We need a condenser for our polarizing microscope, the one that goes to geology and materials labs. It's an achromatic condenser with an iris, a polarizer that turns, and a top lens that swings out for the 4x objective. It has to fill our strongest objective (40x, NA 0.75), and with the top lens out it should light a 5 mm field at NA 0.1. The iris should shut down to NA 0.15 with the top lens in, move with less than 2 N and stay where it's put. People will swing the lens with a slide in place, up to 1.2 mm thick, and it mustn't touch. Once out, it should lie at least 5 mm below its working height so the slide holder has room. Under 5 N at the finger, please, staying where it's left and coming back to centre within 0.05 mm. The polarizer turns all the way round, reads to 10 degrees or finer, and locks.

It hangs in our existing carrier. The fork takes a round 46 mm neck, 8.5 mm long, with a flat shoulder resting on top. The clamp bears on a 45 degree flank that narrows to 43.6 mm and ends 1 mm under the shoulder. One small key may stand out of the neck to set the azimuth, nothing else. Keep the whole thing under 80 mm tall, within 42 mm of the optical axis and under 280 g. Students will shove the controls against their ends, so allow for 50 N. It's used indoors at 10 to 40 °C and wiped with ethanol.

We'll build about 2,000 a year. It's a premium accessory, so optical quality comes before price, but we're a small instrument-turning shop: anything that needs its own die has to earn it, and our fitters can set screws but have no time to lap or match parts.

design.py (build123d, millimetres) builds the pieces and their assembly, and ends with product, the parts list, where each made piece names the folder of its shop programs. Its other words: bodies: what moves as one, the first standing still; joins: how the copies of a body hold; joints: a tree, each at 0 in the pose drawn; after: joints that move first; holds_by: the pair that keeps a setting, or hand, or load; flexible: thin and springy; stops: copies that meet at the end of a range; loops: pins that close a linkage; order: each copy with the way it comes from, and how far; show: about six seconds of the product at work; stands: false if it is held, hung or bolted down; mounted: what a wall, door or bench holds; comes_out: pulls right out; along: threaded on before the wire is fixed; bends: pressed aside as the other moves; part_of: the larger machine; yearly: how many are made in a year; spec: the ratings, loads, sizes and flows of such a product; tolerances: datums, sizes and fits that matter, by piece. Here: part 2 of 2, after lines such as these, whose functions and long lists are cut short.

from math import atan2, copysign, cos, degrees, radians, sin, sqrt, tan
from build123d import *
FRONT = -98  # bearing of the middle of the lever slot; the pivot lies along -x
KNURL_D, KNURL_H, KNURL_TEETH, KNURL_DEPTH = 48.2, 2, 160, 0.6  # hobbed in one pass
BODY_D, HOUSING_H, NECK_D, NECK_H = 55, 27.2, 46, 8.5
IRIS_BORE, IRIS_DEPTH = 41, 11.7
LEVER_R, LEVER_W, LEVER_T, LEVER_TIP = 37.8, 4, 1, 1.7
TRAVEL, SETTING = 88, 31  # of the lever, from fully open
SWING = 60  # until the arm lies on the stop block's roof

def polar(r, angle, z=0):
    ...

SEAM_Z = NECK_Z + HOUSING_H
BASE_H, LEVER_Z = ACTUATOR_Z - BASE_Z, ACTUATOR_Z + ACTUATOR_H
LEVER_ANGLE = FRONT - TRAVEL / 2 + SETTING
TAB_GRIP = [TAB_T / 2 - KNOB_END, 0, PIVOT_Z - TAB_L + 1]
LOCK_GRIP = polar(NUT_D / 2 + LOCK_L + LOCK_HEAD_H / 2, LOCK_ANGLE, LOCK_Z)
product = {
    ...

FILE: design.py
    "spec": {
        "size": [None, None, 72], "grams": 245, "use": "laboratory, indoors",
        "wetted": [], "meets": ["ethanol"], "range_c": [10, 40],
        "loads": [{"joint": "swing", "newtons": 50}, {"joint": "iris", "newtons": 50}],
        "acts": [
            {"act": "lift", "mate": "condenser carrier", "grip": "Housing-1", "at": [BODY_D / 2, 0, SEAM_Z - IRIS_DEPTH],
             "by": ["weight"], "curve": [[0, 2.4], [50, 2.4]], "source": "worked"},
            {"act": "loosen the polarizer lock", "joint": "lock", "from": 0, "to": -180, "grip": "Lock screw-1", "at": LOCK_GRIP, "hold": "Housing-1",
             "by": [["Lock screw-1", "Polarizer nut-1"]], "curve": [[0, 60], [-15, 3], [-180, 2]], "source": "usual values"},
            {"act": "turn the polarizer", "joint": "polarizer", "from": 0, "to": 90, "grip": "Polarizer ring-1", "at": polar(KNURL_D / 2, FRONT, KNURL_H / 2), "hold": "Housing-1",
             "by": ["grease"], "curve": [[0, 45], [5, 35], [90, 35]], "source": "usual values"},
            {"act": "tighten the polarizer lock", "joint": "lock", "from": -180, "to": 0, "grip": "Lock screw-1", "at": LOCK_GRIP, "hold": "Housing-1",
             "by": [["Lock screw-1", "Polarizer nut-1"]], "curve": [[-180, 2], [-15, 3], [0, 100]], "source": "usual values"},
            # In N mm: the springs press 37 N on the greased cone and thrust washer, which is 3.3 N at the tab
            {"act": "swing the top lens out", "joint": "swing", "from": 0, "to": SWING, "grip": "Knob-1", "at": TAB_GRIP, "hold": "Housing-1",
             "by": ["Disc spring-1", "Disc spring-2", ["Knob-1", "Pivot screw-1"], "grease"], "curve": [[0, 36], [3, 31], [SWING - 1, 29], [SWING, 50]], "source": "worked"},
            {"act": "swing the top lens in", "joint": "swing", "from": SWING, "to": 0, "grip": "Knob-1", "at": TAB_GRIP, "hold": "Housing-1",
             "by": ["Disc spring-1", "Disc spring-2", ["Knob-1", "Pivot screw-1"], "grease"], "curve": [[SWING, 38], [SWING - 3, 33], [1, 31], [0, 50]], "source": "worked"},
            {"act": "set the iris", "joint": "iris", "from": -SETTING, "to": TRAVEL - SETTING, "grip": "Iris lever-1",
             "at": polar(LEVER_R - LEVER_W / 2, LEVER_ANGLE, LEVER_Z + LEVER_T / 2), "hold": "Housing-1",
             "by": [["Friction leaf-1", "Actuator ring-1"], "grease"],
             "curve": [[-SETTING, 1.1], [3 - SETTING, 0.9], [TRAVEL / 2 - SETTING, 0.9], [TRAVEL - SETTING, 1.3]], "source": "worked"},
        ],
    },
}
